Kick-off memo: tracked bomb-disposal robot with manipulator arm

Police and army bomb teams ask us for a robot that they can carry to the scene on their backs, drive in by radio, and use to lift away or disrupt a suspect object. Each force orders a few, with its own accessories, and we build to order, about 50 a year. This is a premium product: price matters less than that it works on the day.

What it must do:
- Stripped of everything that stands on its deck, the vehicle goes into a backpack space of 520 x 500 x 200 mm. Ready to work, with disruptor, the whole robot weighs 30 kg at most.
- It drives at 0.8 m/s or more on the flat and climbs stairs of 40 degrees.
- The arm lifts 4.5 kg, and can take it off the floor 200 mm ahead of the robot's foremost point. It grasps objects up to 80 mm thick.
- It carries the teams' certified recoilless disruptor: 3.9 kg, about 480 mm long, with a clamping cylinder 86 mm in diameter. The operator must be able to aim it up, down and 90 degrees to each side while the vehicle stands still.
- Loss of power must not drop the load or let the robot roll down a slope.
- It runs 4 hours at an average draw of 60 W. The teams' chargers serve lithium packs of 25.2 V nominal.
- It works outdoors in rain, dust and mud, sealed to IP65.
- Accessories mount on MIL-STD-1913 rails.

The operator sees only what the robot's cameras show, so plan for views ahead, behind and of the work. Teams service the robot themselves with hand tools.

Choice of processes and suppliers is open. Bear in mind that we have no volume over which to spread expensive tooling.

---

**1. What sizes the machine**

Three cases govern: the stairs, the arm held level at full reach with 4.5 kg, and the backpack. I size the drives for 27.1 kg, my piece-by-piece estimate, not for the 23.7 kg mass budget.

**2. A short hull that grows on stairs**

Stair edges at 40 degrees lie about 280 mm apart. Fixed tracks long enough to bridge them well, with 533 mm between contacts, would make the vehicle 693 mm long, too much for the 520 mm backpack. So the axles stand 300 mm apart, which gives 460 mm over the cleats, and two flippers on the front axle swing forward to stretch the ground line to 533 mm.

Both flippers share one drive. Separate drives would allow them to move singly, but cost a second motor, gearbox and driver. A 12 mm hexagon bar joins the two half shafts. If one flipper takes all the torque, 54 N m / 325 mm³ gives 166 MPa, which alloy steel bears.

Flipper belts that only idle would drag on a stair edge, so they are driven. The flipper's root lies between the front wheel and the flipper wheel, and a small lay shaft carries the track drive through it: 48/17 x 18/47 = 1.08, which brings both belts within 2% of one speed.

**3. An arm that aims without moving the tracks**

Turning the vehicle to aim would skid it off its mark. A turret with 172 degrees each way does it instead. Above it come a shoulder, a 300 mm link, an elbow and a gripper that rolls without end. One long boom without an elbow would be simpler, but couldn't level the disruptor at different heights.

The disruptor sits on the wrist, where the elbow aims it. On the deck it would spare the shoulder about 13 N m, but could not be raised or tilted.

**4. Torque, axis by axis**

| Axis | Needed | Rated |
|---|---|---|
| Each track | 27.1 kg x 9.81 x sin 40° x 0.070 m / 2 = 6 N m | 10 N m |
| Flippers | 31.6 kg with its centre over the front axle: 175 N at the tips x 0.237 m = 41 N m | 45 N m |
| Turret | 49 N m x sin 10° on a side slope = 9 N m | 18 N m |
| Shoulder | load 26 + disruptor and saddle 13 + arm 10 = 49 N m; about 51 N m with the wrist 30° nose down | 52 N m |
| Elbow | about 16 N m, with the disruptor 156 mm off the wrist's axis | 18 N m |
| Roll | 4.5 kg hanging 80 mm off axis = 3.5 N m | 4 N m |
| Grip | 44 N / (2 x 0.4 friction) = 55 N a finger | 79 N at the least |

The flippers have under a tenth to spare on an estimated mass. Where its centre lies with the loaded arm stretched out has to be worked out, and the lift tested.

For a suspect object, 1.4 times the need is too little; twice is usual. The controller therefore closes the gripper on heavy ones at its motor's peak, 79 N x 1100 / 750 = 116 N, and more gently on light ones, which it could crush; the operator chooses. As 116 N is only 2.1 times the need and the friction is a guess, the hold is to be tested with wet, muddy pads.

**5. One worm box, used three times**

Flippers, turret and elbow must hold without power. A single-start worm with a lead angle of 4.8 degrees does that without a brake while its friction exceeds tan 4.8° x cos 20° = 0.08. Vibration can undercut that, so the hold has to be tested; if it creeps, these motors need brakes. All three use the same box, 40:1; the flippers' motor gives 40 W, the other two 20 W.

A worm can't be relied on to give way, so a fall onto a flipper could break teeth. The bronze wheel is therefore clamped between greased steel plates by a disc spring: 2 x 13.6 kN x 19.4 mm x 0.1 = 53 N m. I take 54 N m as the slip torque for the parts behind it; the true value has to be tested. The encoder sits after this clutch, so a slip doesn't lose the position.

The shoulder can't share the box, as its 51 N m is above the box's 45. It gets a strain wave set of 160:1 behind a 2:1 belt and a geared motor with a spring-set brake. A crossed roller bearing, 50 x 66 x 8, carries the link.

**6. Wheels, bearings and track tension**

The front carriers reach into the wheels, so the bearings of each half shaft stand 38 mm apart. At the rear, the axle runs in its own two bearings, which keep track shocks off the gearhead. It lies 3 mm off centre in its carrier: turning the carrier in its slots tensions the track, and no sliding block needs sealing.

**7. Gripper**

Each finger hangs on a parallelogram, so the pads stay parallel from 0 to 89 mm. An M6 screw with 1 mm pitch drives both fingers and locks itself. Two thrust bearings take its force. A lip seal ahead of them keeps out water and mud, which the open bore round the screw would let through to the bearings and the grip motor. Of the 5.5 mm of palm there, the seal takes 4 mm and leaves 1.5 mm behind the front bearing.

**8. Power, cables and cameras**

- Seven cells in series and three in parallel give 25.2 V x 10.2 Ah = 257 Wh. The pack slides in from the right, between the track's runs.
- Each drive branch has its own fuse. Computer and radio have theirs, so they outlive a blown drive fuse.
- One cable joins deck and plinth. From there the loom runs inside the hollow turret, shoulder and elbow shafts, in smooth liners. A pin in an arc groove stops the turret before the loom winds up. A slip ring feeds the gripper.
- Cameras sit in the nose, at the rear, on turret and wrist, and on a stalk.

**9. Making 50 a year**

- Hull, deck, plinth, boxes and arm joints: 6061, milled. A cast hull needs patterns, and a welded one would still have to be milled at its bearing bores and seal faces. Milling from solid leaves a 2.5 mm floor, with thick metal at the rim and the bearings.
- Half shafts, output shafts, gear hubs, palm and fingers: 7075. Rear axles and lead screw: stainless steel. Worms, lay shafts, pinions and the hexagon bar: hardened or alloy steel.
- Wheels, covers, battery case and saddle: PA12, sintered from powder. No mould is needed, and ribs and pockets come free.
- Flat plates: cut by laser. Link tube, wrist housing and rails: aluminium profile, cut, milled and drilled. The wrist housing's section needs a die of its own.
- Tracks: rubber pressed round endless aramid cords. This is the one place where moulds are worth buying, as a joint in a belt would be its weak point.
- Bought: motors, bearings, strain wave set, worm wheels, encoders, cells, radio, computer, cameras, firing module and disruptor.

**10. Assembly and service**

1. Build the flipper and turret worm boxes, the rear drives and the front carriers on the bench; the elbow's box goes together on the wrist housing.
2. Fit the electronics tray to the hull, then flipper box, hexagon bar, carriers and rear drives.
3. Fit the nose, then close the deck on its cord seal.
4. Lay both wheels into each track, push them on together and set the tension; then add the flippers.
5. Build the arm upward from the plinth to the gripper.
6. Mount stalk camera, antennas, battery, saddle and disruptor, and zero the encoders.

The arm comes off with two thumb screws, two bolts and one plug. One rail clamp and one plug free the deck box with its camera.

**11. Check against the brief**

- Backpack: met, 460 x 435 x 160 mm with the flippers folded back and the antennas unscrewed.
- 30 kg: estimated at 27.1 kg, to be weighed. It is over its 23.7 kg budget, mostly in the vehicle, which makes a heavy load for one back. The stripped vehicle has to be weighed too, and the teams asked whether one person can carry it.
- 0.8 m/s: met, 130 rpm x 0.44 m = 0.95 m/s.
- 40-degree stairs: met in torque. Grip, which needs a friction of 0.84, and balance are to be tested.
- 4.5 kg: met ahead with the disruptor off, 36 of 52 N m at the shoulder. With it on, to be tested: on estimated masses, 6% is to spare with the wrist level and about 2% with its nose down. The flippers must first be down to prop the hull. To the side, the controller must limit it to an estimated 4.5 kg at 450 mm or 1.5 kg at full reach, or the robot may tip.
- Floor reach: met, about 240 mm ahead of the flippers.
- 80 mm objects: met, 89 mm.
- Disruptor and aiming: met with the link steep, by an 86 mm saddle, a turret of 172 degrees each way and an elbow of 90, but the stalk camera limits how far the shoulder leans back, and how steeply the disruptor can point up when its rear end is over that camera. With the arm turned 90 degrees left, the camera also stands in the link's way between about 15 and 60 degrees above level. The controller needs limits for both, and the teams have to say whether the aim that remains suffices; if not, the stalk must move.
- Power loss: not yet shown for load and slope. The grip screw locks itself, but the worms are to be tested, and the makers must confirm that the brakes hold 6 N m at each track and 51 N m at the shoulder. Missed at the roll. It has no brake and may turn under an off-centre load, so its motor needs a spring-set one. Its room in the wrist, where the board leaves 10 mm behind the motor, and its weight, which eats into the shoulder's 2%, have to be worked out.
- 4 hours: met on paper with a fresh, warm pack, 257 / 60 = 4.3 h. Cold or age can use up that 7%, so it is to be tested. Missed with a pack aged to 80%, which gives only 3.4 h, so it needs four cells in parallel: 343 x 0.8 / 60 = 4.6 h, for about 0.35 kg. The case has places for 24 cells, not 28, so a larger one and a roomier bay have to be worked out. An aged pack in the cold is still to be tested.
- 25.2 V and MIL-STD-1913 rails: met, 7 x 3.6 V and slots of 5.23 mm every 10.01 mm. Whether the chargers' plug fits the pack is a question for the teams.
- Views ahead, behind and of the work: met, by five cameras.
- Service with hand tools: met for battery, tracks, flippers and arm; pressed bearings need a press, so their parts come as spares with the bearings fitted.
- IP65: missed at the deck box and the wrist's tail, elsewhere to be tested. The hull's and the arm's shafts and the gripper's lead screw have lip seals; covers have gaskets or sealant. The palm's joint and the flanges of the turret's and elbow's shafts have sealant too, as water could creep in between their faces. It still can where the deck box is bolted to its rail clamp and where the firing module passes through the wrist's tail; both need the same sealant.
- Cost: not costed. The track moulds and the wrist housing's die have to be quoted, as 50 a year hardly spread them.

One more trade-off: folded flippers lie over the battery. The controller keeps them off it when the charge is low. Without power, a flipper comes off by its hub cap's screw.

**12. A suspect object can still slip or swing**

The hold with wet, muddy pads and the robot's hold without power are still to be tested, and the model that follows lacks the roll brake, the bigger pack and the sealant at deck box and firing module. All five hold up its release: the first three protect people, the others meet the brief.

design.py (build123d, millimetres) builds the pieces and their assembly, and ends with product, the parts list, where each made piece names the folder of its shop programs. Its other words: bodies: what moves as one, the first standing still; joins: how the copies of a body hold; joints: a tree, each at 0 in the pose drawn; stops: copies that meet at the end of a range; loops: pins that close a linkage; couples: gears, screws, belts and cables; cables: drawn only; order: each copy with the way it comes from, and how far; show: about six seconds of the product at work; along: threaded on before the wire is fixed; yearly: how many are made in a year; spec: the ratings, loads, sizes and flows of such a product; drives: what moves each axis; tools: tool points with their payload. Part 1 of 6:

FILE: design.py
"""Backpack bomb-disposal robot: tracked hull with two flippers, turret arm, gripper and a rail for a disruptor."""

import math
from functools import cache

from build123d import *


# ---- pose
FLIPPER_UP = 6
FLIPPERS_DOWN = -16.85  # from there until the tips touch the floor
TURRET_LEFT = 17
LINK_BACK = 5.4
WRIST_DOWN = 2.2
ROLLED = 34
FINGER_OUT = 28

# ---- threads and standard parts
PITCH = {2: 0.4, 2.5: 0.45, 3: 0.5, 4: 0.7, 5: 0.8, 6: 1, 8: 1.25, 12: 1}
CLEAR = {2: 2.4, 2.5: 2.9, 3: 3.4, 4: 4.5, 5: 5.5, 6: 6.6, 8: 9}
CAP_HEAD = {2.5: (4.5, 2), 3: (5.5, 2.5), 4: (7, 3), 5: (8.5, 4), 6: (10, 5), 8: (13, 6)}  # ISO 4762: head, key
BUTTON_HEAD = {2.5: (4.7, 1.4, 1.5), 3: (5.7, 1.65, 2), 4: (7.6, 2.2, 2.5), 5: (9.5, 2.75, 3), 6: (10.5, 3.3, 4), 8: (14, 4.4, 5)}  # ISO 7380: head, height, key
SUNK_HEAD = {2.5: (5.6, 1.5), 3: (6.72, 2), 4: (8.96, 2.5), 6: (13.44, 4)}  # ISO 10642: head, key
TAPPING_HEAD = {2.2: (4.2, 1.8), 2.9: (5.5, 2.4)}
BEARINGS = {  # bore, outside, width, outside of the inner ring
    "608": (8, 22, 7, 12.5), "708": (8, 22, 7, 12.5), "6802": (15, 24, 5, 17.9), "6804": (20, 32, 7, 23.8), "6805": (25, 37, 7, 28.8),
    "7901": (12, 24, 6, 15.8), "roller 25": (25, 41, 8, 32.4), "roller 50": (50, 66, 8, 57.4)}
NEEDLE_L, NEEDLE_SUNK = 8, 0.3  # drawn cups HK0608 and HK0808, pressed in so far below the face
THRUST_BEARING = (10, 18, 5.5)  # bore, outside and height of F10-18M
LEAD_IN, PRESS, TIGHT = 0.5, 0.02, 0.01  # N7 bores and pin holes are PRESS under size, k5 journals TIGHT over
EDGE_BREAK = 0.3  # hull, deck and plinth are too large to tumble: the chamfer mill breaks their open edges by so much

# ---- hull and deck
HULL_REAR, HULL_FRONT, HULL_SIDE = -194, 203, 116
HULL_BOTTOM, HULL_TOP, DECK_TOP = 40, 144, 148
RIM, RIM_DEPTH, SKIN, FLOOR, BOW = 12, 11, 2.5, 2.5, 12
HULL_CORNER = 11
PAD_Y, CHEEK, CHEEK_TOP = 110, 3, 119  # the bearing carriers seat on pads; cheeks behind them keep their screws' holes blind
CARRIER_CORD, GLAND_WIDTH, GLAND_DEPTH = 1.5, 2, 1.15
BAY_PLAY, BAY_WALL, BAY_TOP, BAY_NOTCH = 0.5, 3, 96, (45, 62)
RUNNER_X, RUNNER_W, RUNNER_Y = 38, 6, (-81, 2)  # the battery slides home on two runners
SEAL_INSET, SEAL_CORD, SEAL_WIDTH, SEAL_DEPTH = 9, 2, 2.7, 1.5
DECK_SCREW_INSET, DECK_BOSS, DECK_POCKETS = 4.2, 9, [(-178, -129), (-115, -59), (-45, 6), (24, 92), (98, 165)]
FIN_BLOCK, FIN_FIRST, FIN_PITCH, FIN_GAP, FINS = (-93, 78), -75, 10, 7, 14
GUIDE_X, GUIDE_SPAN, GUIDE_Z, GUIDE_LEG, GUIDE_LIFT = -10, 156, 111, 4, 8
NOSE_THICK, NOSE_HALF, NOSE_BOTTOM, NOSE_BEVEL = 8, 110, 52, 6
NOSE_SEAL, NOSE_ROOM = (90, 56.5, 129), (87, 60, 126)  # half width, bottom and top of the gasket and of the pockets within it
BUSH_D, BUSH_FLANGE, BUSH_ROOM, BUSH_SEAT = 7, 10, 11.5, 1.5
WINDOW_W, WINDOW_H, WINDOW_Z, PANE, PANE_LAP = 78, 36, 103, 3, 4
LIGHT_Y, LIGHT_W, LIGHT_H = 57, 7, 32
BEZEL_W, BEZEL_H, BEZEL_THICK, BEZEL_HOLES, REAR_CAMERA_Z = 50, 66, 12, (38, 54), 93
ANTENNA_X, ANTENNA_Y, ANTENNA_Z, ANTENNA_LEAN = -216, 85, 139, 4.5
MOUNT_W, MOUNT_H, MOUNT_SCREWS, COAX_BELOW = 34, 26, 23, 19
BUTTON_X, BUTTON_Y = -162, 13
ARM_SOCKET, BOX_SOCKET, PLUG_L, BOOT_L = (-150, -58), (-163, 87), 40, 66
PANEL_HOLE, DECK_PANEL, SOCKET_TAIL, BUTTON_TAIL, GLAND_L = 16.25, 2, 19, 33, 15
DECK_RAIL_X, DECK_RAIL_Y = -87, 56

# ---- battery and electronics
PACK_W, PACK_H, PACK_Z, PACK_OUT, PACK_IN, PACK_WALL = 128, 48, 68, -170, 4, 2.5
PACK_EARS, PACK_FLANGE, GASKET, FOAM = 143, 4, 1, 1.5  # foam is squeezed by a third
PACK_KEY, GATHER = 12, 2  # one corner of pack and opening has this radius, so the pack goes in one way only; the funnel for its plug
GAUGE_W, GAUGE_H, GAUGE_X = 86, 28, -9
CELL_D, CELL_L, CELL_PITCH = 18.2, 65, 18.6  # 18650 cells
TRAY_REAR, TRAY_FRONT, TRAY_HALF, TRAY_THICK, TRAY_SLOT, TRAY_SCREW = -115, 74, 98, 2, 52, (67.7, 72)
BOARD, BOARD_LIFT, BOARD_POST, CLINCH_HOLE, SWAGE_HOLE = 1.6, 4, 8, 4.2, 4.3
DRIVER_SIZE, DRIVER_HOLES = (50, 40), (43, 33)
POWER_SIZE, POWER_HOLES = (104, 66), (96, 58)
WRIST_BOARD_SIZE, WRIST_BOARD_HOLES = (76, 50), (68, 42)
DRIVER_PLUGS = {"in": (-8.8, -14.4), "out": (8.8, -14.4), "motor": (-7.3, 14.4), "encoder": (12.5, 16.5), "camera": (21.8, 2.5)}
POWER_PLUGS = {"battery": (45, -14), "left": (-26.5, -26.5), "right": (-3.5, -26.5), "arm": (21.5, -26.5), "flipper": (31.5, -12), "computer": (33, 3.5),
               "left bus": (-26.5, 5), "right bus": (-3.5, 5), "deck box": (-37, 28), "switch": (-27, 28), "stop": (-17, 26.5)}
WRIST_PLUGS = {"camera": (-34.5, 10.5), "encoder": (-34.5, 0), "firing": (-34, -10), "roll": (-26.6, -12), "grip": (-26.6, 12), "elbow": (-19.5, -12), "in": (-18, 12),
               "lamps": (-12.5, -12)}
POWER_AT, COMPUTER_AT, FLIPPER_DRIVER_AT, RADIO_AT, CONTACT_AT = (-11, 62), (-18, -4), (26, -77), (0, 64), (0, 17)
CONTROLLER_AT, CONTROLLER_SPAN, COMPUTER_SPAN, RADIO_SPAN, CONTACT_SPAN = (-90, 33), 56, 78, 60, 36

# ---- running gear; places along an axle count outward from the middle of the hull
AXLE_X, AXLE_Z = 150, 80
TRACK_PITCH, WHEEL_TEETH, TRACK_TEETH, TRACK_W, TRACK_Y = 20, 22, 52, 50, 147
WHEEL_IN, WHEEL_OUT, WHEEL_RIM = 124, 172, 60.5
TRACK_TOOTH, TRACK_BACK, TRACK_CLEAT, CLEAT_SHIFT = (8, 5, 4.5), 4, 10, 16
FLIPPER_PITCH, FLIPPER_WHEEL_TEETH, TIP_TEETH, FLIPPER_TEETH, FLIPPER_W, FLIPPER_Y = 16, 25, 11, 48, 32, 199
FLIPPER_TOOTH, FLIPPER_BACK, FLIPPER_CLEAT = (6.5, 4, 3.5), 3, 8
LAND, GUIDE_RIB, GUIDE_DEPTH = 1, 4, 6.5  # inside the pitch line
CORD, CORD_GAP = 0.8, 6  # aramid, on the pitch line, to both sides of the guide rib
AXLE_D, SLEEVE_D, SPACER, SEAL_OD, SEAL_W = 20, 24, 8, 30, 4
REAR_MOTOR_FACE, REAR_BEARING, REAR_HEX, REAR_HEX_AF, REAR_WEB = 106, 116, 144, 30, 154
SPROCKET_WEB, SPROCKET_PILOT = 4, 12
REAR_SPIGOT, REAR_FLANGE, REAR_FLANGE_PCD, REAR_FLANGE_THICK, TRACK_MOTOR_PCD, CARRIER_D = 64, 86, 75, 4, 47, 39
ECCENTRIC, CARRIER_SLOT = 3, 20  # the rear axle lies so far below its carrier's spigot, which turns so many degrees each way in its slots to set the track
SPROCKET_FACE, SPROCKET_RINGS, SPROCKET_SPOKES = 182, (55, 46, 18), 12
FRONT_BEARING, FRONT_SPACER, FRONT_FLANGE, FRONT_FLANGE_PCD = 87, 31, 60, 50
SHAFT_END, HEX_AF, HEX_PLAY, HEX_SOCKET = 72, 12, 0.14, 18
HUB_L, HUB_D, HUB_PCD, MAIN_HUB, FLIPPER_HUB = 24, 37, 45.4, 165, 184  # hubs are placed by their gear's face
LAY_MODULE, HUB_TEETH, LAY_TEETH, GEAR_W, LAY_D = 1.25, 48, 17, 8, 8
PINION_TEETH, FLIPPER_HUB_TEETH = 18, 47  # the smaller flipper wheel turns 1.08 times as fast as the main wheel, so both tracks run within 2% of one speed
ROOT_IN, ROOT_ARM, ROOT_OUT, ROOT_END = 166, 173, 183, 88
ROOT_KEY, GUARD_R, GUARD_WALL, FELT = 174.5, 59, 4, 1.5
PLATE_IN, CORE_IN, CORE_OUT, PLATE_THICK, BLADE_THICK = 189.5, 192.5, 202.5, 3, 7
FLIPPER_FACE, FLIPPER_RINGS, FLIPPER_SPOKES = 216, (45, 30), 16
FRAME_START, FRAME_END, LIP, PLATE_EDGE = 67, 30, (5.5, 8.5), 14  # radii about the two wheels; lips and plates inside the pitch line
CORE_START = 47  # the core's horns end square here, under the track
ROOT_SCREWS = [(79, -28), (79, 0), (79, 28)]
FRAME_SCREWS = [(137, -20), (137, 0), (137, 20)]
BLADE_SCREWS = [(184, -17), (184, 17)]
BLADE_START, BLADE_HALF, BLADE_NOSE, RIB_FIRST, RIB_PITCH, RIBS = 147, 22, 17, 84, 22, 6
TIP_HALF_W, TIP_SPOKES = 11, 6

# ---- worm box of flippers, turret and elbow: output along z, worm along x
WORM_MODULE, WORM_D, WORM_TEETH, WORM_LENGTH, WORM_SHANK, WORM_WHEEL_W = 1.5, 18, 40, 26, 14, 11
BOX_X, BOX_Y, BOX_Z, BOX_TOP, BOX_ROOM, BOX_BOSS = 38, 36, 15, 55.5, 65, 50
MESH_HALF, MESH_TOP, MESH_R = 18.5, 33.5, 9  # the window between the wheel's room and the worm's bore
BOX_LUGS = [(-26, -27), (26, -27), (32.5, 19), (-32.5, 19)]
WORM_TIP_BEARING, WORM_SOCKET, WORM_SHIM, MOTOR_FLANGE, MOTOR_FLANGE_HOLES, MOTOR_PCD, MOTOR_PILOT = 20, 8.5, 0.3, 5, (25, 23), 21, 14
OUTPUT_D, OUTPUT_FLATS, OUTPUT_FACE, OUTPUT_FLANGE, OUTPUT_PCD, OUTPUT_PILOT = 25, 21, 25.5, 49.5, 38.5, 18
OUTPUT_SEAT, KEEPER_THICK, KEEPER_PCD, LID_SEAT = 8, 2, 49, -16
CLUTCH_D, CLUTCH_ROOM, CLUTCH_WEB, CLUTCH_PLATE, DISC_SPRING, LOCK_NUT = 50, 51, 3, 3, 3.15, 7
LID, RING_Z, READER_R, READER_HOLES, COVER_POSTS = 4, -28, 24.5, 16, [(6, 28), (-6, -26)]
FLIPPER_BOX_Y, BRACKET_THICK, BRACKET_Y, BRACKET_Z = -42, 5, (-70, -84), (66, 84)

# ---- plinth and turret
TURRET_X = 112
TURRET_SWING, STOP_R, STOP_PIN, STOP_SLOT, STOP_DEPTH = 172, 29.5, 5, 5.4, 3  # a pin in an arc groove keeps the loom from winding up
PLINTH_REAR, PLINTH_FRONT, PLINTH_HALF, PLINTH_TOP, PLINTH_CEILING, FOOT_THICK = -100, 67, 62, 208, 5, 3
FOOT_BOLTS = [(-97, -71), (62, 71), (62, -71), (-97, 71)]
PLINTH_SCREWS = [(x, y) for x in (-85, -22, 41) for y in (-59, 59)]
PLINTH_SOCKET, PLINTH_WALL, PLINTH_DRIVER_AT = (-39, 182), 3, (-68, -20)
BASE_BOTTOM, BASE_TOP = 209, 219
COVER_REAR, COVER_FRONT, COVER_HALF, COVER_TOP, COVER_WALL, COVER_R = -79, 66, 48, 300, 2.5, 10
COVER_SCREW_Z, TURRET_CAMERA_Z, TURRET_DRIVER_AT = 213.5, 254, (-50.5, 22.5)

# ---- shoulder; places along its axis count from the turret's middle plane
SHOULDER_X, SHOULDER_Z, BARREL_D = 15, 256, 80
SPLINE_SEAT, SPLINE_D, SPLINE_W, SPLINE_PCD, CUP_DEPTH, CUP_PCD, WAVE_PCD = 17.5, 70, 7.5, 62, 21.3, 24, 27  # strain wave set 20
BARREL_END, RETAINER, RETAINER_PCD, FOOT_PCD, BARREL_BOLTS, BARREL_PINS = 47, 4.5, 73, 41, [(-33, 32), (33, 32)], [(-18, 32), (18, 32)]
BELT_TOOTH, BELT_LAND = (2, 1, 1.15), 0.38
BELT_PITCH, BELT_TEETH, BELT_W, BELT_Y, BIG_PULLEY, SMALL_PULLEY, MOTOR_BELOW = 3, 75, 9, -12, 40, 20, 17  # HTD 3M
INPUT_BEARING, LINER_D, LINER_END = -4, 10, -30
STAND_IN, STAND_OUT, SHOULDER_MOTOR_FACE = -19, -26, -22
STAND_FOOT, STAND_TOE, STAND_SPAN, STAND_SLIDE, POST_FOOT, POST_TOE, POST_SPAN = 4, -39, 38, 1, 3, -35, 18
CAP_END, CAP_PCD, CAP_SEAT = -92, 40, 2

# ---- link
LINK, LINK_Y, TUBE, TUBE_WALL, TUBE_R = 300, 67.5, 35, 3, 5
FOOT_R, FOOT_IN, FOOT_OUT, FOOT_TOP, FOOT_FLOOR, FOOT_LID_PCD, SPIGOT, FOOT_SCREW = 44, 52, 85, 48, 58, 81, 35, 60
SOCKET_TOP, SOCKET_END, SOCKET_HALF, SOCKET_SCREW, LOOM_EXIT, LOOM_HOLE = -47, -66, 20.5, -56, -110, 12  # along the elbow's worm
TUBE_PLAY = 0.3  # between the socket's cheeks, for extruded tube up to 0.25 oversize; the tube seats on the socket's floor
ELBOW_COVER_TOP, HEAD_FLANGE = -44, 14

# ---- wrist: z forward along the roll axis, y up
ROLL_ABOVE = 9
WRIST_HALF, WRIST_BOTTOM, WRIST_TOP, WRIST_R = 34, -34, 31, 22
WRIST_ROOM, WRIST_RIB = (-31, 28, -31.5, 28, 19), (8, 2.5)  # radius and height of the ribs for the rails
WRIST_SEAT, PLUG_PLAY = 0.4, 0.1  # both ends of the extrusion are milled out by so much, for the plugs of nose and tail
WRIST_REAR, WRIST_FRONT, WRIST_FACE, TAIL_THICK, PLUG = -103, 85, 103, 3, 8
WRIST_SCREW_Y, WRIST_SCREW_AT, WRIST_LINE_Y, WRIST_CAMERA_Y, WRIST_CAMERA_FACE = (6, -25), 55, -18, 29, 113
WRIST_BOARD_AT, FIRING_Y, FIRING_KEY_X, FIRING_SOCKET_X = (-1.5, -54), 6, -10, 8
WRIST_WIRE_Y = 23.5
LAMPS = [(-24.5, -7), (24.5, -7), (-14, 20), (14, 20)]
ROLL_BEARING, ROLL_GEAR_Z, ROLL_PLATE, ROLL_MODULE, ROLL_TEETH, ROLL_PINION_TEETH, ROLL_MOTOR_AT = 77, 61, 54, 1, 37, 17, 226
ROLL_SET_SCREW, SPINDLE_END, SPINDLE_FLAT, PINION_JOURNAL, PINION_SOCKET = 72.5, 58, 11, 6, 10
ROLL_POSTS, KEEPER_R, SLIP_RING_HOLES, SMALL_MOTOR_PCD = [(-23, 13), (22, 13), (12, -25)], 22, 23, 17
TOP_RAIL_Z, SIDE_RAIL_Z = -4, -41

# ---- gripper
COLLAR, PALM_REAR, GRIP_MOTOR_FACE, PALM_FACE, PALM_SLOT, PIVOT_Z, STOP_PIN_Z = 123, 137, 158, 165, 181, 192, 210
PALM_D, PALM_BORE, PALM_HALF, SLOT_HALF, PALM_SCREW_Z = 40, 32, 12, 8.2, 146
SCREW_START, SCREW_SOCKET, SCREW_COLLAR = 162, 6, (168, 170)
PIVOTS, FINGER_LINK, LINK_W, CRANK, LINK_PLATE, LINK_GAP, LINK_SPACERS = (21, 35.5), 52.5, 10.5, 12, 3, 10, (22, 36)
FINGER_SHUT, FINGER_OPEN, FINGER_L, PAD_START, PAD_THICK, PAD_IN = -13.6, 38, 60, 12, 3, 8.65
TOE_IN = 0.5  # the pads meet at their tips first, and lie flat when the pins' play is taken up

# ---- rails (MIL-STD-1913), clamps and what they carry
RAIL_W, RAIL_H, RAIL_NECK, RAIL_SLOT, RAIL_PITCH, RAIL_SLOT_DEPTH = 21.2, 10, 15.7, 5.23, 10.01, 3
SHORT_RAIL, LONG_RAIL = (10, 7), (16, 13)  # slots, and pitches between the two screws
CLAMP_L, CLAMP_HALF, CLAMP_TOP, CLAMP_LIP, CLAMP_BOLTS, CLAMP_SCREW_Z = 46, 17, 14, 8, 34, 4
CLAMP_SEAT, CLAMP_HOOK, CLAMP_HEEL = 11, (8.2, 5.45), 11
SADDLE_L, SADDLE_Z, SADDLE_FOOT, SADDLE_HALF, SADDLE_SPLIT, SADDLE_SCREWS = 70, 1, 31, 54, 11, (97, 42)
SADDLE_FLOOR, SADDLE_WALL = 8, 4
BARREL_Y, DISRUPTOR_D = 156, 86
DECK_BOX_L, DECK_BOX_W, DECK_BOX_H, DECK_BOX_X, DECK_BOX_LID = 117, 64, 51, -91, 3
SPARE_SOCKET, DECK_BOX_GLANDS, DRUM_GLAND = (-10, 13), [(-36, 36), (-20, 36)], (27, 0)
STALK_X, STALK_W, STALK_THICK, STALK_BEND, STALK_END, STALK_BOLTS, DRUM_BOLTS = -74, 22, 8, 30, 8, (184, 206), (-36, -4)
DRUM_D, DRUM_BORE, DRUM_Z, DRUM_REAR, DRUM_L, DRUM_FLAT, DRUM_RING, DRUM_HOOD, DRUM_LUG = 78, 68, 350, -52, 62, 38, 12, 22, 42

# ---- sizes that follow
UP, DOWN = (Align.CENTER, Align.CENTER, Align.MIN), (Align.CENTER, Align.CENTER, Align.MAX)
CUT = Mode.SUBTRACT
X, Y, Z = Vector(1, 0, 0), Vector(0, 1, 0), Vector(0, 0, 1)
SIDES = (-1, 1)


def polar(radius, degrees):
    return radius * math.cos(math.radians(degrees)), radius * math.sin(math.radians(degrees))


def ring_of(diameter, count, start=0):
    return [polar(diameter / 2, start + 360 * k / count) for k in range(count)]


def corners(span, centre=(0, 0)):
    return [(centre[0] + i * span[0] / 2, centre[1] + j * span[1] / 2) for i in SIDES for j in SIDES]


def seats(way, points):
    """Where screws bear: one place for each point, its z toward the head."""
    return [Location(Plane(tuple(point), z_dir=way)) for point in points]


def level(z, points, way=1):
    return seats(Z * way, [(x, y, z) for x, y in points])


def under(places, depth):
    return [place * Pos(0, 0, -depth) for place in places]


def pitch_radius(pitch, teeth):
    return pitch * teeth / (2 * math.pi)


def belt_centres(pitch, big, small, teeth):
    """The distance between two wheels that a belt of so many teeth fits."""
    step = pitch_radius(pitch, big - small)
    centres = pitch * (teeth - (big + small) / 2) / 2
    for _ in range(8):
        slant = math.asin(step / centres)
        centres = (pitch * (teeth - (big + small) / 2) / 2 - slant * step) / math.cos(slant)
    return centres


WHEEL_R, FLIPPER_R, TIP_R = pitch_radius(TRACK_PITCH, WHEEL_TEETH), pitch_radius(FLIPPER_PITCH, FLIPPER_WHEEL_TEETH), pitch_radius(FLIPPER_PITCH, TIP_TEETH)
FLIPPER_L = belt_centres(FLIPPER_PITCH, FLIPPER_WHEEL_TEETH, TIP_TEETH, FLIPPER_TEETH)
BELT_L = belt_centres(BELT_PITCH, BIG_PULLEY, SMALL_PULLEY, BELT_TEETH)
BAY_HALF = PACK_W / 2 + BAY_PLAY
LAY_X = LAY_MODULE * (HUB_TEETH + LAY_TEETH) / 2
BEARING_STEP = BEARINGS["6804"][2] + SPACER
BEARING_PAIR = BEARING_STEP + BEARINGS["6804"][2]
FRONT_OUTER = FRONT_BEARING + BEARINGS["6804"][2] + FRONT_SPACER
FRONT_LIP = FRONT_OUTER + BEARINGS["6804"][2]
WORM_HELIX = math.degrees(math.asin(WORM_MODULE / WORM_D))
WORM_LEAD = math.pi * WORM_MODULE / math.cos(math.radians(WORM_HELIX))
WORM_WHEEL_R = WORM_LEAD * WORM_TEETH / (2 * math.pi)
WORM_Y = WORM_WHEEL_R + WORM_D / 2
WORM_TIP = WORM_D + 2 * WORM_MODULE
WORM_BLANK = [(d, s * (WORM_LENGTH + WORM_SHANK - d) / 2) for s in SIDES for d in (WORM_SHANK, WORM_TIP)[::-s]]  # both ends chamfered
CLUTCH_HALF = CLUTCH_WEB / 2 + CLUTCH_PLATE
TRAY_TOP, FOOT_PLATE_TOP = BAY_TOP + TRAY_THICK, DECK_TOP + FOOT_THICK
SHOULDER_MOTOR = (SHOULDER_X - polar(BELT_L, MOTOR_BELOW)[0], SHOULDER_Z - polar(BELT_L, MOTOR_BELOW)[1])
ROLL_MOTOR = polar(ROLL_MODULE * (ROLL_TEETH + ROLL_PINION_TEETH) / 2, ROLL_MOTOR_AT)
THRUST_SEAT = SCREW_COLLAR[0] - THRUST_BEARING[2], SCREW_COLLAR[1] + THRUST_BEARING[2]
CRANK_AT = -90 - (FINGER_SHUT + FINGER_OPEN) / 2
NUT_SHUT, NUT_Z, NUT_OPEN = (PIVOT_Z + polar(CRANK, angle + CRANK_AT)[0] for angle in (FINGER_SHUT, FINGER_OUT, FINGER_OPEN))
DECK_BOX_Z = DECK_TOP + RAIL_H + CLAMP_TOP
STALK_Y = DECK_RAIL_Y + DECK_BOX_W / 2

# ---- screw patterns, each in the frame of the piece that the heads bear on
DECK_EDGE = (HULL_REAR + DECK_SCREW_INSET, HULL_FRONT - DECK_SCREW_INSET, HULL_SIDE - DECK_SCREW_INSET)
DECK_SCREWS = level(DECK_TOP, [(DECK_EDGE[0] + (DECK_EDGE[1] - DECK_EDGE[0]) * k / 6, s * DECK_EDGE[2]) for k in range(7) for s in SIDES]
                    + [(x, DECK_EDGE[2] * k / 5) for x in DECK_EDGE[:2] for k in (-3, -1, 1, 3)])
NOSE_SCREWS = seats(X, [(HULL_FRONT + 3.5, s * y, z) for y, z in ((44, 134), (96, 66)) for s in SIDES])
NOSE_CAMERA_SCREWS = seats(-X, [(HULL_FRONT - RIM, s * 30, WINDOW_Z) for s in SIDES])
BRACKET_SCREWS = seats(X, [(HULL_FRONT - 6, y, z) for y in BRACKET_Y for z in BRACKET_Z])
BRACKET_DOWELS = seats(X, [(HULL_FRONT, y, sum(BRACKET_Z) / 2) for y in BRACKET_Y])
GUIDE_SCREWS = [seat for s in SIDES for seat in seats(Y * s, [(GUIDE_X + k * GUIDE_SPAN / 2, s * (HULL_SIDE + GUIDE_LEG), GUIDE_Z) for k in SIDES])]
PACK_SCREWS = seats(-Y, [(s * PACK_EARS / 2, -HULL_SIDE - GASKET - PACK_FLANGE, PACK_Z) for s in SIDES])
TRAY_SCREWS = level(TRAY_TOP, corners((2 * TRAY_SCREW[0], 2 * TRAY_SCREW[1])))
HUNG_SCREWS = level(TRAY_TOP, [(x + s * span / 2, y) for (x, y), span in ((RADIO_AT, RADIO_SPAN), (CONTACT_AT, CONTACT_SPAN)) for s in SIDES])
MODULE_SCREWS = level(TRAY_TOP + 4, [(CONTROLLER_AT[0], j * CONTROLLER_AT[1] + s * CONTROLLER_SPAN / 2) for j in SIDES for s in SIDES]
                      + [(COMPUTER_AT[0] + s * COMPUTER_SPAN / 2, COMPUTER_AT[1]) for s in SIDES])
TRAY_POSTS = level(BAY_TOP, corners(POWER_HOLES, POWER_AT) + corners(DRIVER_HOLES, FLIPPER_DRIVER_AT))
FOOT_POSTS = level(DECK_TOP, corners(DRIVER_HOLES, PLINTH_DRIVER_AT))
BUTTONS = level(DECK_TOP, [(BUTTON_X, s * BUTTON_Y) for s in SIDES])
BUSHES = seats(X, [(HULL_FRONT - RIM + SKIN, 0, WINDOW_Z)]) + seats(-X, [(HULL_REAR, 0, REAR_CAMERA_Z)] + [(HULL_REAR, s * ANTENNA_Y, ANTENNA_Z - COAX_BELOW) for s in SIDES])
BEZEL_SCREWS = level(BEZEL_THICK, corners(BEZEL_HOLES))
MOUNT_BUSH = seats(X, [(0, 0, -COAX_BELOW)])
ANTENNA_SCREWS = seats(-X, [(-8, s * MOUNT_SCREWS / 2, -MOUNT_H / 2) for s in SIDES])
REAR_CARRIER_SCREWS = level(PAD_Y + REAR_FLANGE_THICK, [(x, y + ECCENTRIC) for x, y in ring_of(REAR_FLANGE_PCD, 6)])
TRACK_MOTOR_SCREWS = level(PAD_Y + REAR_FLANGE_THICK, ring_of(TRACK_MOTOR_PCD, 4, 45))
FRONT_CARRIER_SCREWS = level(PAD_Y + 5, ring_of(FRONT_FLANGE_PCD, 4, 45))
HUB_SCREWS = level(2.6, ring_of(HUB_PCD, 4, 45), -1)
LID_SCREWS, BOX_SCREWS = level(-BOX_Z - LID, BOX_LUGS, -1), level(BOX_Z + BRACKET_THICK, BOX_LUGS)
FLANGE_SCREWS = level(0, corners(MOTOR_FLANGE_HOLES), -1)
MOTOR_SCREWS = ring_of(MOTOR_PCD, 4)
READER_SCREWS = level(7, [(READER_R, s * READER_HOLES / 2) for s in SIDES])
OUTPUT_TAPS, OUTPUT_BOLTS = level(OUTPUT_FACE, ring_of(OUTPUT_PCD, 4, 45)), level(OUTPUT_FACE - 5, ring_of(OUTPUT_PCD, 4), -1)
OUTPUT_DOWELS = level(OUTPUT_FACE, ring_of(OUTPUT_PCD, 2, 27))
KEEPER_SCREWS = level(OUTPUT_SEAT - KEEPER_THICK, ring_of(KEEPER_PCD, 4, 45), -1)
COVER_SCREWS = (seats(-Y, [(x, -COVER_HALF, COVER_SCREW_Z) for x in (-25, 9, 43)]) + seats(Y, [(-50, COVER_HALF, COVER_SCREW_Z)])
                + seats(X, [(COVER_FRONT, s * 32, COVER_SCREW_Z) for s in SIDES]) + seats(-X, [(COVER_REAR, s * 32, COVER_SCREW_Z) for s in SIDES]))
BARREL_SCREWS = seats(-Y, [(x, SHOULDER_Z - BASE_TOP - 17, z) for x, z in BARREL_BOLTS])
BARREL_DOWELS = seats(Y, [(x, SHOULDER_Z - BASE_TOP, z) for x, z in BARREL_PINS])
STAND_SCREWS = level(BASE_TOP + STAND_FOOT, [(SHOULDER_MOTOR[0] + s * STAND_SPAN / 2, (STAND_OUT + STAND_TOE) / 2) for s in SIDES])
POST_SCREWS = level(BASE_TOP + POST_FOOT, [(SHOULDER_X + s * POST_SPAN / 2, (STAND_OUT + POST_TOE) / 2) for s in SIDES])
SPLINE_SCREWS = level(SPLINE_SEAT - SPLINE_W - 3, ring_of(SPLINE_PCD, 12, 15), -1)
RETAINER_SCREWS = level(BARREL_END + RETAINER, ring_of(RETAINER_PCD, 8, 22.5))
CUP_SCREWS = level(SPLINE_SEAT + CUP_DEPTH - 3, ring_of(CUP_PCD, 8), -1)
WAVE_SCREWS = level(SPLINE_SEAT - SPLINE_W - 3, ring_of(WAVE_PCD, 4, 45), -1)
FOOT_SCREWS = level(FOOT_FLOOR, ring_of(FOOT_PCD, 8, 22.5))
FOOT_DOWELS = level(BARREL_END + 1.8, ring_of(FOOT_PCD, 2))
FOOT_LID_SCREWS = level(FOOT_OUT + 2, ring_of(FOOT_LID_PCD, 4, 45))
CAP_SCREWS = level(CAP_SEAT, [polar(CAP_PCD / 2, angle) for angle in (0, 90, 180)])
TUBE_SCREWS, TUBE_SUNK_SCREWS = ([seats(way * s, [way * s * TUBE / 2 + Z * (FOOT_SCREW - FOOT_TOP)])[0] for s in SIDES] for way in (X, Y))
SOCKET_SCREWS = ([seats(Y * s, [(SOCKET_SCREW, WORM_Y + s * SOCKET_HALF, 7 * k)])[0] for s in SIDES for k in SIDES]
                 + level(SOCKET_HALF, [(SOCKET_SCREW, WORM_Y + 8 * k) for k in SIDES]))
TAIL_SCREWS, NOSE_CAP_SCREWS = ([seats(X * s, [(-WRIST_HALF if s < 0 else WRIST_ROOM[1] + 3, y, z)])[0] for s in SIDES for y in WRIST_SCREW_Y]
                                for z in (WRIST_REAR + PLUG / 2, WRIST_FRONT - PLUG / 2))
TAIL_SUNK_SCREWS, NOSE_SUNK_SCREWS = ([seats(Vector(s * x, y), [(s * (WRIST_HALF - WRIST_R + x), WRIST_TOP - WRIST_R + y, z)])[0]
                                       for s in SIDES for x, y in [polar(WRIST_R - 0.3, WRIST_SCREW_AT)]] for z in (WRIST_REAR + PLUG / 2, WRIST_FRONT - PLUG / 2))
WRIST_BOARD_SCREWS = seats(-Y, [(x, WRIST_BOTTOM, z) for x, z in corners(WRIST_BOARD_HOLES[::-1], WRIST_BOARD_AT)])
PALM_SCREWS = [seats(Y * s, [(0, s * (PALM_D / 2 - 0.4), PALM_SCREW_Z)])[0] for s in SIDES]
SADDLE_CAP_SCREWS = seats(Y, [(x, BARREL_Y + SADDLE_SPLIT + 8, z) for x, z in corners(SADDLE_SCREWS, (0, SADDLE_Z))])
DECK_BOX_SCREWS = [(x, y) for x in (-53, 44) for y in (-27, 27)]
STALK_SCREWS = seats(Y, [(STALK_X, STALK_Y + STALK_THICK, z) for z in STALK_BOLTS])
DRUM_SCREWS = seats(-Y, [(x, STALK_Y, DRUM_Z) for x in DRUM_BOLTS])
STALK_KNEE = (STALK_X + STALK_BEND + polar(STALK_BEND, 135)[0], DRUM_Z - STALK_BEND + polar(STALK_BEND, 135)[1])
KNEE_SCREW = seats(-Y, [(STALK_KNEE[0], STALK_Y, STALK_KNEE[1])])[0]
TURRET_SCREWS = level(BASE_TOP, ring_of(OUTPUT_PCD, 4, 45))
ELBOW_COVER_SCREWS = level(-BOX_Z - LID - 4, COVER_POSTS, -1)
KEEPERS = level(ROLL_BEARING, [(s * KEEPER_R, 0) for s in SIDES], -1)
SLIP_RING_SCREWS = level(ROLL_PLATE - 2, [(s * SLIP_RING_HOLES / 2, 0) for s in SIDES], -1)
SMALL_MOTOR_SCREWS = level(3, ring_of(SMALL_MOTOR_PCD, 4))
CLAMP_SCREW = seats(-Y, [(0, -CLAMP_HALF, CLAMP_SCREW_Z)])[0]
CLAMP_SCREWS = level(CLAMP_TOP + 4, [(s * CLAMP_BOLTS / 2, 0) for s in SIDES])
RING_SCREW = seats(-X, [(-DRUM_LUG, 0, DRUM_L + DRUM_RING / 2)])[0]
ZOOM_SCREWS = level(0, [(0, s * 14) for s in SIDES], -1)


def rail_screws(rail):
    return level(RAIL_H - RAIL_SLOT_DEPTH, [(s * rail[1] * RAIL_PITCH / 2, 0) for s in SIDES])


# ---- frames
def frame(origin, x_dir, z_dir):
    return Location(Plane(origin, x_dir, z_dir))


def axle(x, side, turn=0):
    """On an axle, with z outward from the middle of the hull."""
    return Pos(x, 0, AXLE_Z) * Rot(90, 0, 0) * Rot(0, 0, turn) * Rot(90 + 90 * side, 0, 0)


FLIP = Rot(180, 0, 0)
TOP_VIEW, SIDE_VIEW, END_VIEW, GRIP_VIEW = Plane.XY, Plane.XZ, Plane.YZ, Plane.ZX  # their normals are +z, -y, +x and +y
REAR_CARRIERS = [axle(-AXLE_X, s) * Rot(0, 0, 90 + 90 * s) for s in SIDES]  # y up on both sides
REAR_BEZEL = frame((HULL_REAR, 0, REAR_CAMERA_Z), -Y, -X)
ANTENNA_MOUNTS = [Pos(HULL_REAR, s * ANTENNA_Y, ANTENNA_Z) for s in SIDES]
DECK_RAILS = [Pos(DECK_RAIL_X, s * DECK_RAIL_Y, DECK_TOP) for s in SIDES]
FLIPPER_BOX = frame((AXLE_X, FLIPPER_BOX_Y, AXLE_Z), X, -Y)
WORM_FLANGE = frame((-BOX_X - MOTOR_FLANGE, WORM_Y, 0), Y, X)
TURRET_BOX_Z = PLINTH_TOP - PLINTH_CEILING - BOX_Z
TURRET_BEZEL = frame((COVER_FRONT, 0, TURRET_CAMERA_Z), Y, X)
SHOULDER_AXIS = frame((SHOULDER_X, 0, SHOULDER_Z), X, Y)
MOTOR_CAP = frame((SHOULDER_MOTOR[0], -COVER_HALF, SHOULDER_MOTOR[1]), X, -Y)
STAND_MOTOR = frame((SHOULDER_MOTOR[0], SHOULDER_MOTOR_FACE, SHOULDER_MOTOR[1]), X, Y)
POST_READER = frame((SHOULDER_X, STAND_OUT, SHOULDER_Z), -Z, -Y)
LID_READER = frame((0, 0, -BOX_Z - LID), -X, -Z)
WRIST_OUTPUT = frame((LINK_Y, -ROLL_ABOVE, 0), Z, -X)
TOP_RAIL = frame((0, WRIST_TOP, TOP_RAIL_Z), Z, Y)
SIDE_RAIL = frame((-WRIST_HALF, -ROLL_ABOVE, SIDE_RAIL_Z), Z, -X)
TOP_CLAMP = TOP_RAIL * Pos(RAIL_PITCH / 2, 0, RAIL_H)
ROLL_DRIVE = Pos(*ROLL_MOTOR, ROLL_PLATE) * Rot(0, 0, 45)
PLINTH_INLET = seats(-X, [(PLINTH_REAR, *PLINTH_SOCKET)])[0]
DECK_CLAMP = Pos(DECK_RAIL_X - RAIL_PITCH / 2, DECK_RAIL_Y, DECK_TOP + RAIL_H)
DECK_BOX = Pos(DECK_BOX_X, DECK_RAIL_Y, DECK_BOX_Z)
BOX_GLANDS = seats(Y, [(x, DECK_BOX_W / 2, z) for x, z in DECK_BOX_GLANDS])
DRUM = frame((DRUM_REAR, STALK_Y + STALK_THICK + DRUM_FLAT, DRUM_Z), Y, X)


def moved(place, places):
    return [place * p for p in places]


# ---- features used inside the builders
def post(d, z0, z1, mode=Mode.ADD):
    with Locations((0, 0, min(z0, z1))):
        Cylinder(d / 2, abs(z1 - z0), align=UP, mode=mode)


def block(x0, x1, y0, y1, z0, z1, mode=Mode.ADD):
    with Locations(((x0 + x1) / 2, (y0 + y1) / 2, (z0 + z1) / 2)):
        Box(abs(x1 - x0), abs(y1 - y0), abs(z1 - z0), mode=mode)


def drilled(places, d, depth):
    with Locations(*places):
        post(d, 0, -depth, CUT)


def tapped(places, m, depth):
    drilled(places, m, depth)
    drilled(places, m - PITCH[m], depth + 3 * PITCH[m])


def counterbored(places, m, grip, above=0):
    drilled(places, CLEAR[m], grip)
    if above:
        drilled(under(places, -above), CAP_HEAD[m][0] + 1, above)


def countersunk(places, m, grip, above=0):
    head = SUNK_HEAD[m][0] + 2 * above
    drilled(places, CLEAR[m], grip)
    with Locations(*under(places, -above)):
        Cone(m / 2, head / 2, (head - m) / 2, align=DOWN, mode=CUT)


def lead_in(places, d):
    with Locations(*places):
        Cone(d / 2, d / 2 + LEAD_IN, LEAD_IN, align=DOWN, mode=CUT)


def outline(*points):
    """A face through corners (x, y) or (x, y, radius)."""
    ends = []
    for before, here, after in zip(points[-1:] + points[:-1], points, points[1:] + points[:1]):
        corner = Vector(here[:2])
        back, on = (Vector(before[:2]) - corner).normalized(), (Vector(after[:2]) - corner).normalized()
        radius, half = here[2] if len(here) > 2 else 0, math.radians(back.get_angle(on)) / 2
        reach = radius / math.tan(half)
        ends.append((corner + back * reach, corner + (back + on).normalized() * (radius / math.sin(half) - radius), corner + on * reach, radius))
    edges = []
    for (start, middle, end, radius), following in zip(ends, ends[1:] + ends[:1]):
        if radius:
            edges.append(Edge.make_three_point_arc(start, middle, end))
        if (following[0] - end).length > 1e-6:
            edges.append(Edge.make_line(end, following[0]))
    face = Face(Wire(edges))
    return face if face.normal_at().Z > 0 else -face


def pane(x0, x1, y0, y1, radius=0):
    return outline((x0, y0, radius), (x1, y0, radius), (x1, y1, radius), (x0, y1, radius))


def centred(width, height, radius=0, at=(0, 0)):
    return pane(at[0] - width / 2, at[0] + width / 2, at[1] - height / 2, at[1] + height / 2, radius)


def disc(d):
    return Face(Wire.make_circle(d / 2))


def arc_slot(radius, middle, half, width):
    """A slot along a circle, so many degrees to both sides of its middle."""
    with BuildSketch(mode=Mode.PRIVATE) as slot:
        SlotArc(Edge.make_three_point_arc(*(polar(radius, middle + k * half) for k in (-1, 0, 1))), width)
    return slot.face()


def mirrored(*half):
    """The corners of an outline that is symmetric about the x axis, from its upper half."""
    return [*half, *((x, -y, *rest) for x, y, *rest in reversed(half) if y)]


def raised(face, start, end, plane=TOP_VIEW, mode=Mode.ADD):
    """Extrudes a flat shape between two levels of a plane."""
    extrude([plane.offset(min(start, end)) * one for one in face.faces()], amount=abs(end - start), dir=plane.z_dir, mode=mode)


def turned(*points):
    """Revolves a half section of (diameter, z) corners."""
    revolve(Plane.XZ * outline(*((d / 2, *rest) for d, *rest in points)), Axis.Z)


def hexagon(across):
    return outline(*ring_of(across / math.cos(math.radians(30)), 6, 30))


def gear_outline(module, teeth, backlash, helix=0, shift=0, limit=math.inf):
    """Involute teeth of 20 degrees, the first on +x, moved outward by shift and topped at the radius limit."""
    lean = math.cos(math.radians(helix))
    pitch, pressure = module * teeth / 2 / lean, math.atan(math.tan(math.radians(20)) / lean)
    base, tip, root = pitch * math.cos(pressure), min(pitch + module + shift, limit), pitch - 1.25 * module + shift
    thick = (math.pi * module / 2 - backlash) / lean + 2 * shift * math.tan(pressure)

    def half(radius):
        roll = math.acos(min(1, base / radius))
        return math.degrees(thick / 2 / pitch + math.tan(pressure) - pressure - math.tan(roll) + roll)

    start = max(base, root + 0.3 * module)
    flank, edges = [start, (start + tip) / 2, tip], []
    foot = half(start) + math.degrees(0.2 * module / root)
    for k in range(teeth):
        at, step = 360 * k / teeth, 360 / teeth
        for way in SIDES:
            edges.append(Edge.make_three_point_arc(*(polar(r, at + way * half(r)) for r in flank)))
            edges.append(Edge.make_line(polar(start, at + way * half(start)), polar(root, at + way * foot)))
        edges.append(Edge.make_line(polar(tip, at - half(tip)), polar(tip, at + half(tip))))
        edges.append(Edge.make_line(polar(root, at + foot), polar(root, at + step - foot)))
    face = Face(Wire(edges))
    return face if face.normal_at().Z > 0 else -face


def on_belt(along, big, small, centres):
    """The place on a belt's pitch line, x outward, so far anticlockwise from the far side of the first wheel."""
    slant = math.asin((big - small) / centres)
    run, first, second = centres * math.cos(slant), big * (math.pi / 2 + slant), small * (math.pi / 2 - slant)
    half = first + run + second
    along = (along + half) % (2 * half) - half
    way, along = -math.copysign(1, along), abs(along)
    angle = math.pi - min(along, first) / big - max(along - first - run, 0) / small
    share = min(max(along - first, 0) / run, 1)
    radius = big + (small - big) * share
    return Pos(centres * share + radius * math.cos(angle), way * radius * math.sin(angle)) * Rot(0, 0, way * math.degrees(angle))


def belt_band(big, small, centres, offset):
    """All that lies inside a line at that offset from the pitch line."""
    angle = math.degrees(math.acos((big - small) / centres))
    a, b = Vector(polar(big + offset, angle)), Vector(polar(small + offset, angle)) + X * centres
    c, d = Vector(b.X, -b.Y), Vector(a.X, -a.Y)
    return Face(Wire([Edge.make_three_point_arc(a, (-big - offset, 0), d), Edge.make_line(d, c),
                      Edge.make_three_point_arc(c, (centres + small + offset, 0), b), Edge.make_line(b, a)]))


def tooth(size, land=LAND, play=0):
    root, tip, depth = size
    return outline(*mirrored((-land / 2, root / 2 + play), (-land - depth - play, tip / 2 + play)))


def toothed_rim(radius, teeth, size, land=LAND, play=0.4):
    """A wheel's outline with a groove on -x."""
    with BuildSketch(mode=Mode.PRIVATE) as rim:
        Circle(radius - land)
        with PolarLocations(radius, teeth, 180):
            add(tooth(size, land, play), mode=CUT)
    return rim.sketch


def spoke_pockets(radii, spokes, rib):
    """The pockets between ribbed rings and spokes."""
    with BuildSketch(mode=Mode.PRIVATE) as pockets:
        for outer, inner in radii:
            Circle(outer)
            Circle(inner, mode=CUT)
        with PolarLocations(radii[0][0] / 2, spokes):
            Rectangle(radii[0][0] + 1, rib, mode=CUT)
    return pockets.sketch


# ==== standard parts
@cache
def make_cap_screw(m, length):
    head, key = CAP_HEAD[m]
    with BuildPart() as screw:
        turned((0, -length), (0.76 * m, -length), (m, 0.12 * m - length), (m, 0), (head, 0), (head, 0.9 * m), (head - 0.2 * m, m), (0, m))
        raised(hexagon(key), 0.45 * m, m, mode=CUT)
    return screw.part


@cache
def make_battery_screw():
    """Its washer is captive, as it is undone in the field."""
    with BuildPart() as screw:
        post(12, 0, 1)
        with Locations((0, 0, 1)):
            add(make_cap_screw(4, 12))
    return screw.part


@cache
def make_button_screw(m, length):
    head, high, key = BUTTON_HEAD[m]
    with BuildPart() as screw:
        turned((0, -length), (0.76 * m, -length), (m, 0.12 * m - length), (m, 0), (head, 0), (head, 0.15 * high), (0.8 * head, 0.65 * high), (1.3 * key, high), (0, high))
        raised(hexagon(key), 0.3 * high, high, mode=CUT)
    return screw.part


@cache
def make_sunk_screw(m, length):
    head, key = SUNK_HEAD[m]
    with BuildPart() as screw:
        turned((0, -length), (0.8 * m, -length), (m, 0.1 * m - length), (m, (m - head) / 2), (head, 0), (0, 0))
        raised(hexagon(key), -0.44 * m, 0, mode=CUT)
    return screw.part


@cache
def make_set_screw(m, length):
    with BuildPart() as screw:
        turned((0, -length), (0.76 * m, -length), (m, 0.12 * m - length), (m, 0), (0, 0))
        raised(hexagon(m / 2), -0.45 * m, 0, mode=CUT)
    return screw.part


@cache
def make_tapping_screw(d, length):
    head, high = TAPPING_HEAD[d]
    with BuildPart() as screw:
        turned((0, -length), (0.2 * d, -length), (d, 0.8 * d - length), (d, 0), (head, 0), (head, 0.58 * high), (0.66 * head, high), (0, high))
        with PolarLocations(0, 2, angular_range=180):
            block(-0.25 * head, 0.25 * head, -0.3, 0.3, 0.45 * high, high, CUT)
    return screw.part


@cache
def make_ring(bore, outside, length):
    """Washers, shims, spacer sleeves and bushes."""
    with BuildPart() as ring:
        post(outside, 0, length)
        post(bore, 0, length, CUT)
    return ring.part


@cache
def make_pin(d, length):
    with BuildPart() as pin:
        post(d, 0, length)
        chamfer(pin.edges().filter_by(GeomType.CIRCLE), d / 10)
    return pin.part


def make_inner_ring(size):
    bore, _, width, shoulder = BEARINGS[size]
    return make_ring(bore, shoulder, width)


@cache
def make_outer_ring(size):
    _, outside, width, shoulder = BEARINGS[size]
    inside = shoulder + 0.1
    with BuildPart() as ring:
        turned((inside, 0.3), (outside - 3.5, 0.3), (outside - 3.5, 0), (outside, 0), (outside, width), (outside - 3.5, width), (outside - 3.5, width - 0.3), (inside, width - 0.3))
    return ring.part


def make_needle_bearing(bore):
    return make_ring(bore + 0.03, bore + 4, NEEDLE_L)  # cup, cage and needles as one ring


@cache
def make_thrust_race():
    """The washer that turns with the shaft, and the cage with its balls."""
    bore, outside, height = THRUST_BEARING
    with BuildPart() as race:
        turned((bore, 0), (outside - 0.2, 0), (outside - 0.2, 1.5), (outside - 1, 1.5), (outside - 1, height - 1.5), (bore + 1, height - 1.5), (bore + 1, 1.5), (bore, 1.5))
    return race.part


@cache
def make_thrust_seat():
    bore, outside, height = THRUST_BEARING
    with BuildPart() as washer:
        post(outside, height - 1.5, height)
        post(bore + 0.2, 0, height, CUT)
    return washer.part


@cache
def make_shaft_seal(bore, outside):
    with BuildPart() as seal:
        turned((outside, 0), (outside, SEAL_W), (outside - 2, SEAL_W), (outside - 2, 1.2), (bore + 2.4, 1.2), (bore + 2, 3.4), (bore, 2.8), (bore + 1, 0))
    return seal.part


@cache
def make_o_ring(bore, cord):
    with BuildPart() as ring:
        Torus((bore + cord) / 2, cord / 2)
    return ring.part


@cache
def make_circlip(bore, outside, lug):
    """DIN 471 or DIN 472, 1.2 thick; lug is the diameter that the plier holes lie on."""
    with BuildPart() as clip:
        post(outside, 0, 1.2)
        post(bore, 0, 1.2, CUT)
        with Locations(*(polar(lug / 2, s * 16) for s in SIDES)):
            post(3.2, 0, 1.2)
            post(1.6, 0, 1.2, CUT)
        block(0, outside, -1.5, 1.5, 0, 1.2, CUT)
    return clip.part


@cache
def make_e_clip(groove):
    with BuildPart() as clip:
        post(groove + 6, 0, 0.7)
        post(groove, 0, 0.7, CUT)
        block(0, 6, -0.43 * groove, 0.43 * groove, 0, 0.7, CUT)
    return clip.part


@cache
def make_key():
    """DIN 6885 A, 6 x 6 x 14."""
    with BuildPart() as key:
        raised(pane(-3, 3, -7, 7, 3), 0, 6, Plane.YZ)
    return key.part


@cache
def make_nut(m, across, height):
    with BuildPart() as nut:
        raised(hexagon(across), 0, height)
        post(m, 0, height, CUT)
    return nut.part


@cache
def make_panel_nut(pitch, height):
    """M16, 19 across flats."""
    across, lead = 19, 0.2 * pitch
    with BuildPart() as nut:
        turned((16 + 2 * lead, 0), (1.16 * across, 0), (1.16 * across, height - 0.052 * across), (0.98 * across, height), (16 + 2 * lead, height), (16, height - lead), (16, lead))
        raised(Rot(0, 0, 30) * hexagon(across), 0, height, mode=Mode.INTERSECT)
    return nut.part


@cache
def make_clinch_nut():
    with BuildPart() as nut:
        turned((3, -0.9), (CLINCH_HOLE, -0.9), (CLINCH_HOLE, 0), (6.3, 0), (6.3, 1.5), (3, 1.5))
    return nut.part


@cache
def make_swaged_post():
    with BuildPart() as standoff:
        turned((3, 0), (5.6, 0), (5.6, BOARD_LIFT), (SWAGE_HOLE, BOARD_LIFT), (SWAGE_HOLE, BOARD_LIFT + 1.5), (3, BOARD_LIFT + 1.5))
    return standoff.part


@cache
def make_motor_case(d, length, gearhead, pilot, pcd, m, shaft):
    """A brushless motor with its planetary gearhead; the face is on z = 0."""
    with BuildPart() as case:
        turned((0, -length), (d - 3, -length), (d - 1, 1 - length), (d - 1, -gearhead), (d, -gearhead), (d, -0.5), (d - 1, 0), (pilot, 0), (pilot, 2), (0, 2))
        post(shaft + 0.2, -6, 2, CUT)
        post(shaft + 3.2, -5.05, -2.95, CUT)
        drilled(level(0, ring_of(pcd, 4)), m, 2 * m)
    return case.part

@cache
def make_motor_shaft(d, length, keyed=False):
    with BuildPart() as shaft:
        turned((0, -5), (d + 3, -5), (d + 3, -3), (d, -3), (d, length - 0.5), (d - 1, length), (0, length))
        if keyed:
            raised(pane(-2, 2, length - 17, length - 3, 2), d / 2 - 1, d / 2 + 1.5, Plane.YZ)
        else:
            block(d / 2 - 0.5, d, -d, d, 3.5, length, CUT)
    return shaft.part


def d_bore(d):
    """The hole for a motor's shaft with its flat."""
    return disc(d + 0.02) - pane(d / 2 - 0.48, d, -d, d)


@cache
def make_socket():
    """M12 panel socket with an M16 x 1.5 barrel."""
    with BuildPart() as socket:
        turned((0, -SOCKET_TAIL), (8, -SOCKET_TAIL), (8, -15), (16, -15), (16, 0), (20, 0), (20, 4), (12, 4), (12, -5), (0, -5))
    return socket.part


@cache
def make_plug():
    with BuildPart() as plug:
        turned((0, -4.5), (12, -4.5), (12, 4), (15, 4), (15, 16), (13, 18), (13, 26), (10, 34), (9, PLUG_L), (0, PLUG_L))
    return plug.part


def make_booted_plug():
    with BuildPart() as plug:
        turned((0, -4.5), (12, -4.5), (12, 4), (20, 4), (21, 5), (21, 11), (20, 12), (17, 12), (17, 14), (19, 15), (19, 44, 20), (9, BOOT_L), (0, BOOT_L))
    return plug.part


def make_dust_cap():
    with BuildPart() as cap:
        turned((0, -4.5), (12, -4.5), (12, 4), (14, 4), (14, 15), (10, 16), (10, 24), (0, 24))
    return cap.part


@cache
def make_gland():
    with BuildPart() as gland:
        turned((3.2, -8), (8, -8), (8, 0), (9, 0), (9, GLAND_L - 1), (7, GLAND_L), (3.2, GLAND_L))
        for start, end in ((0, 3.5), (6, GLAND_L - 3)):
            raised(hexagon(11) - disc(8), start, end)
    return gland.part


@cache
def make_cable_bush():
    """Its hole squeezes it onto the cable; its flange stands 0.5 proud of its seat, and is squeezed by what covers it."""
    with BuildPart() as bush:
        turned((3.1, -RIM - 1), (BUSH_D + 1, -RIM - 1), (BUSH_D + 1, -BUSH_SEAT), (BUSH_FLANGE, -BUSH_SEAT), (BUSH_FLANGE, 0.5), (3.1, 0.5))
    return bush.part


@cache
def make_insert(m, length):
    with BuildPart() as insert:
        turned((m, 0), (m + 1, 0), (m + 1, -length), (m, -length))
    return insert.part


@cache
def make_button():
    with BuildPart() as button:
        turned((0, -26), (14, -26), (14, -15), (16, -15), (16, 0), (18, 0), (17, 2), (13, 2), (13, 1.2), (12, 1.2), (12, 2.3), (0, 2.3))
        block(-5, 5, -1.4, 1.4, -BUTTON_TAIL, -26)
    return button.part


@cache
def make_thumb_screw():
    with BuildPart() as screw:
        turned((0, -10), (5, -10), (6, -9.5), (6, 0), (12, 0), (12, 7), (17, 8), (17, 15), (15, 16), (0, 16))
        with PolarLocations(9, 12):
            post(2.4, 7, 16, CUT)
    return screw.part


@cache
def make_lamp():
    with BuildPart() as lamp:
        turned((0, 0), (5, 0), (5, 8.6, 2.4), (0, 8.6))
    return lamp.part
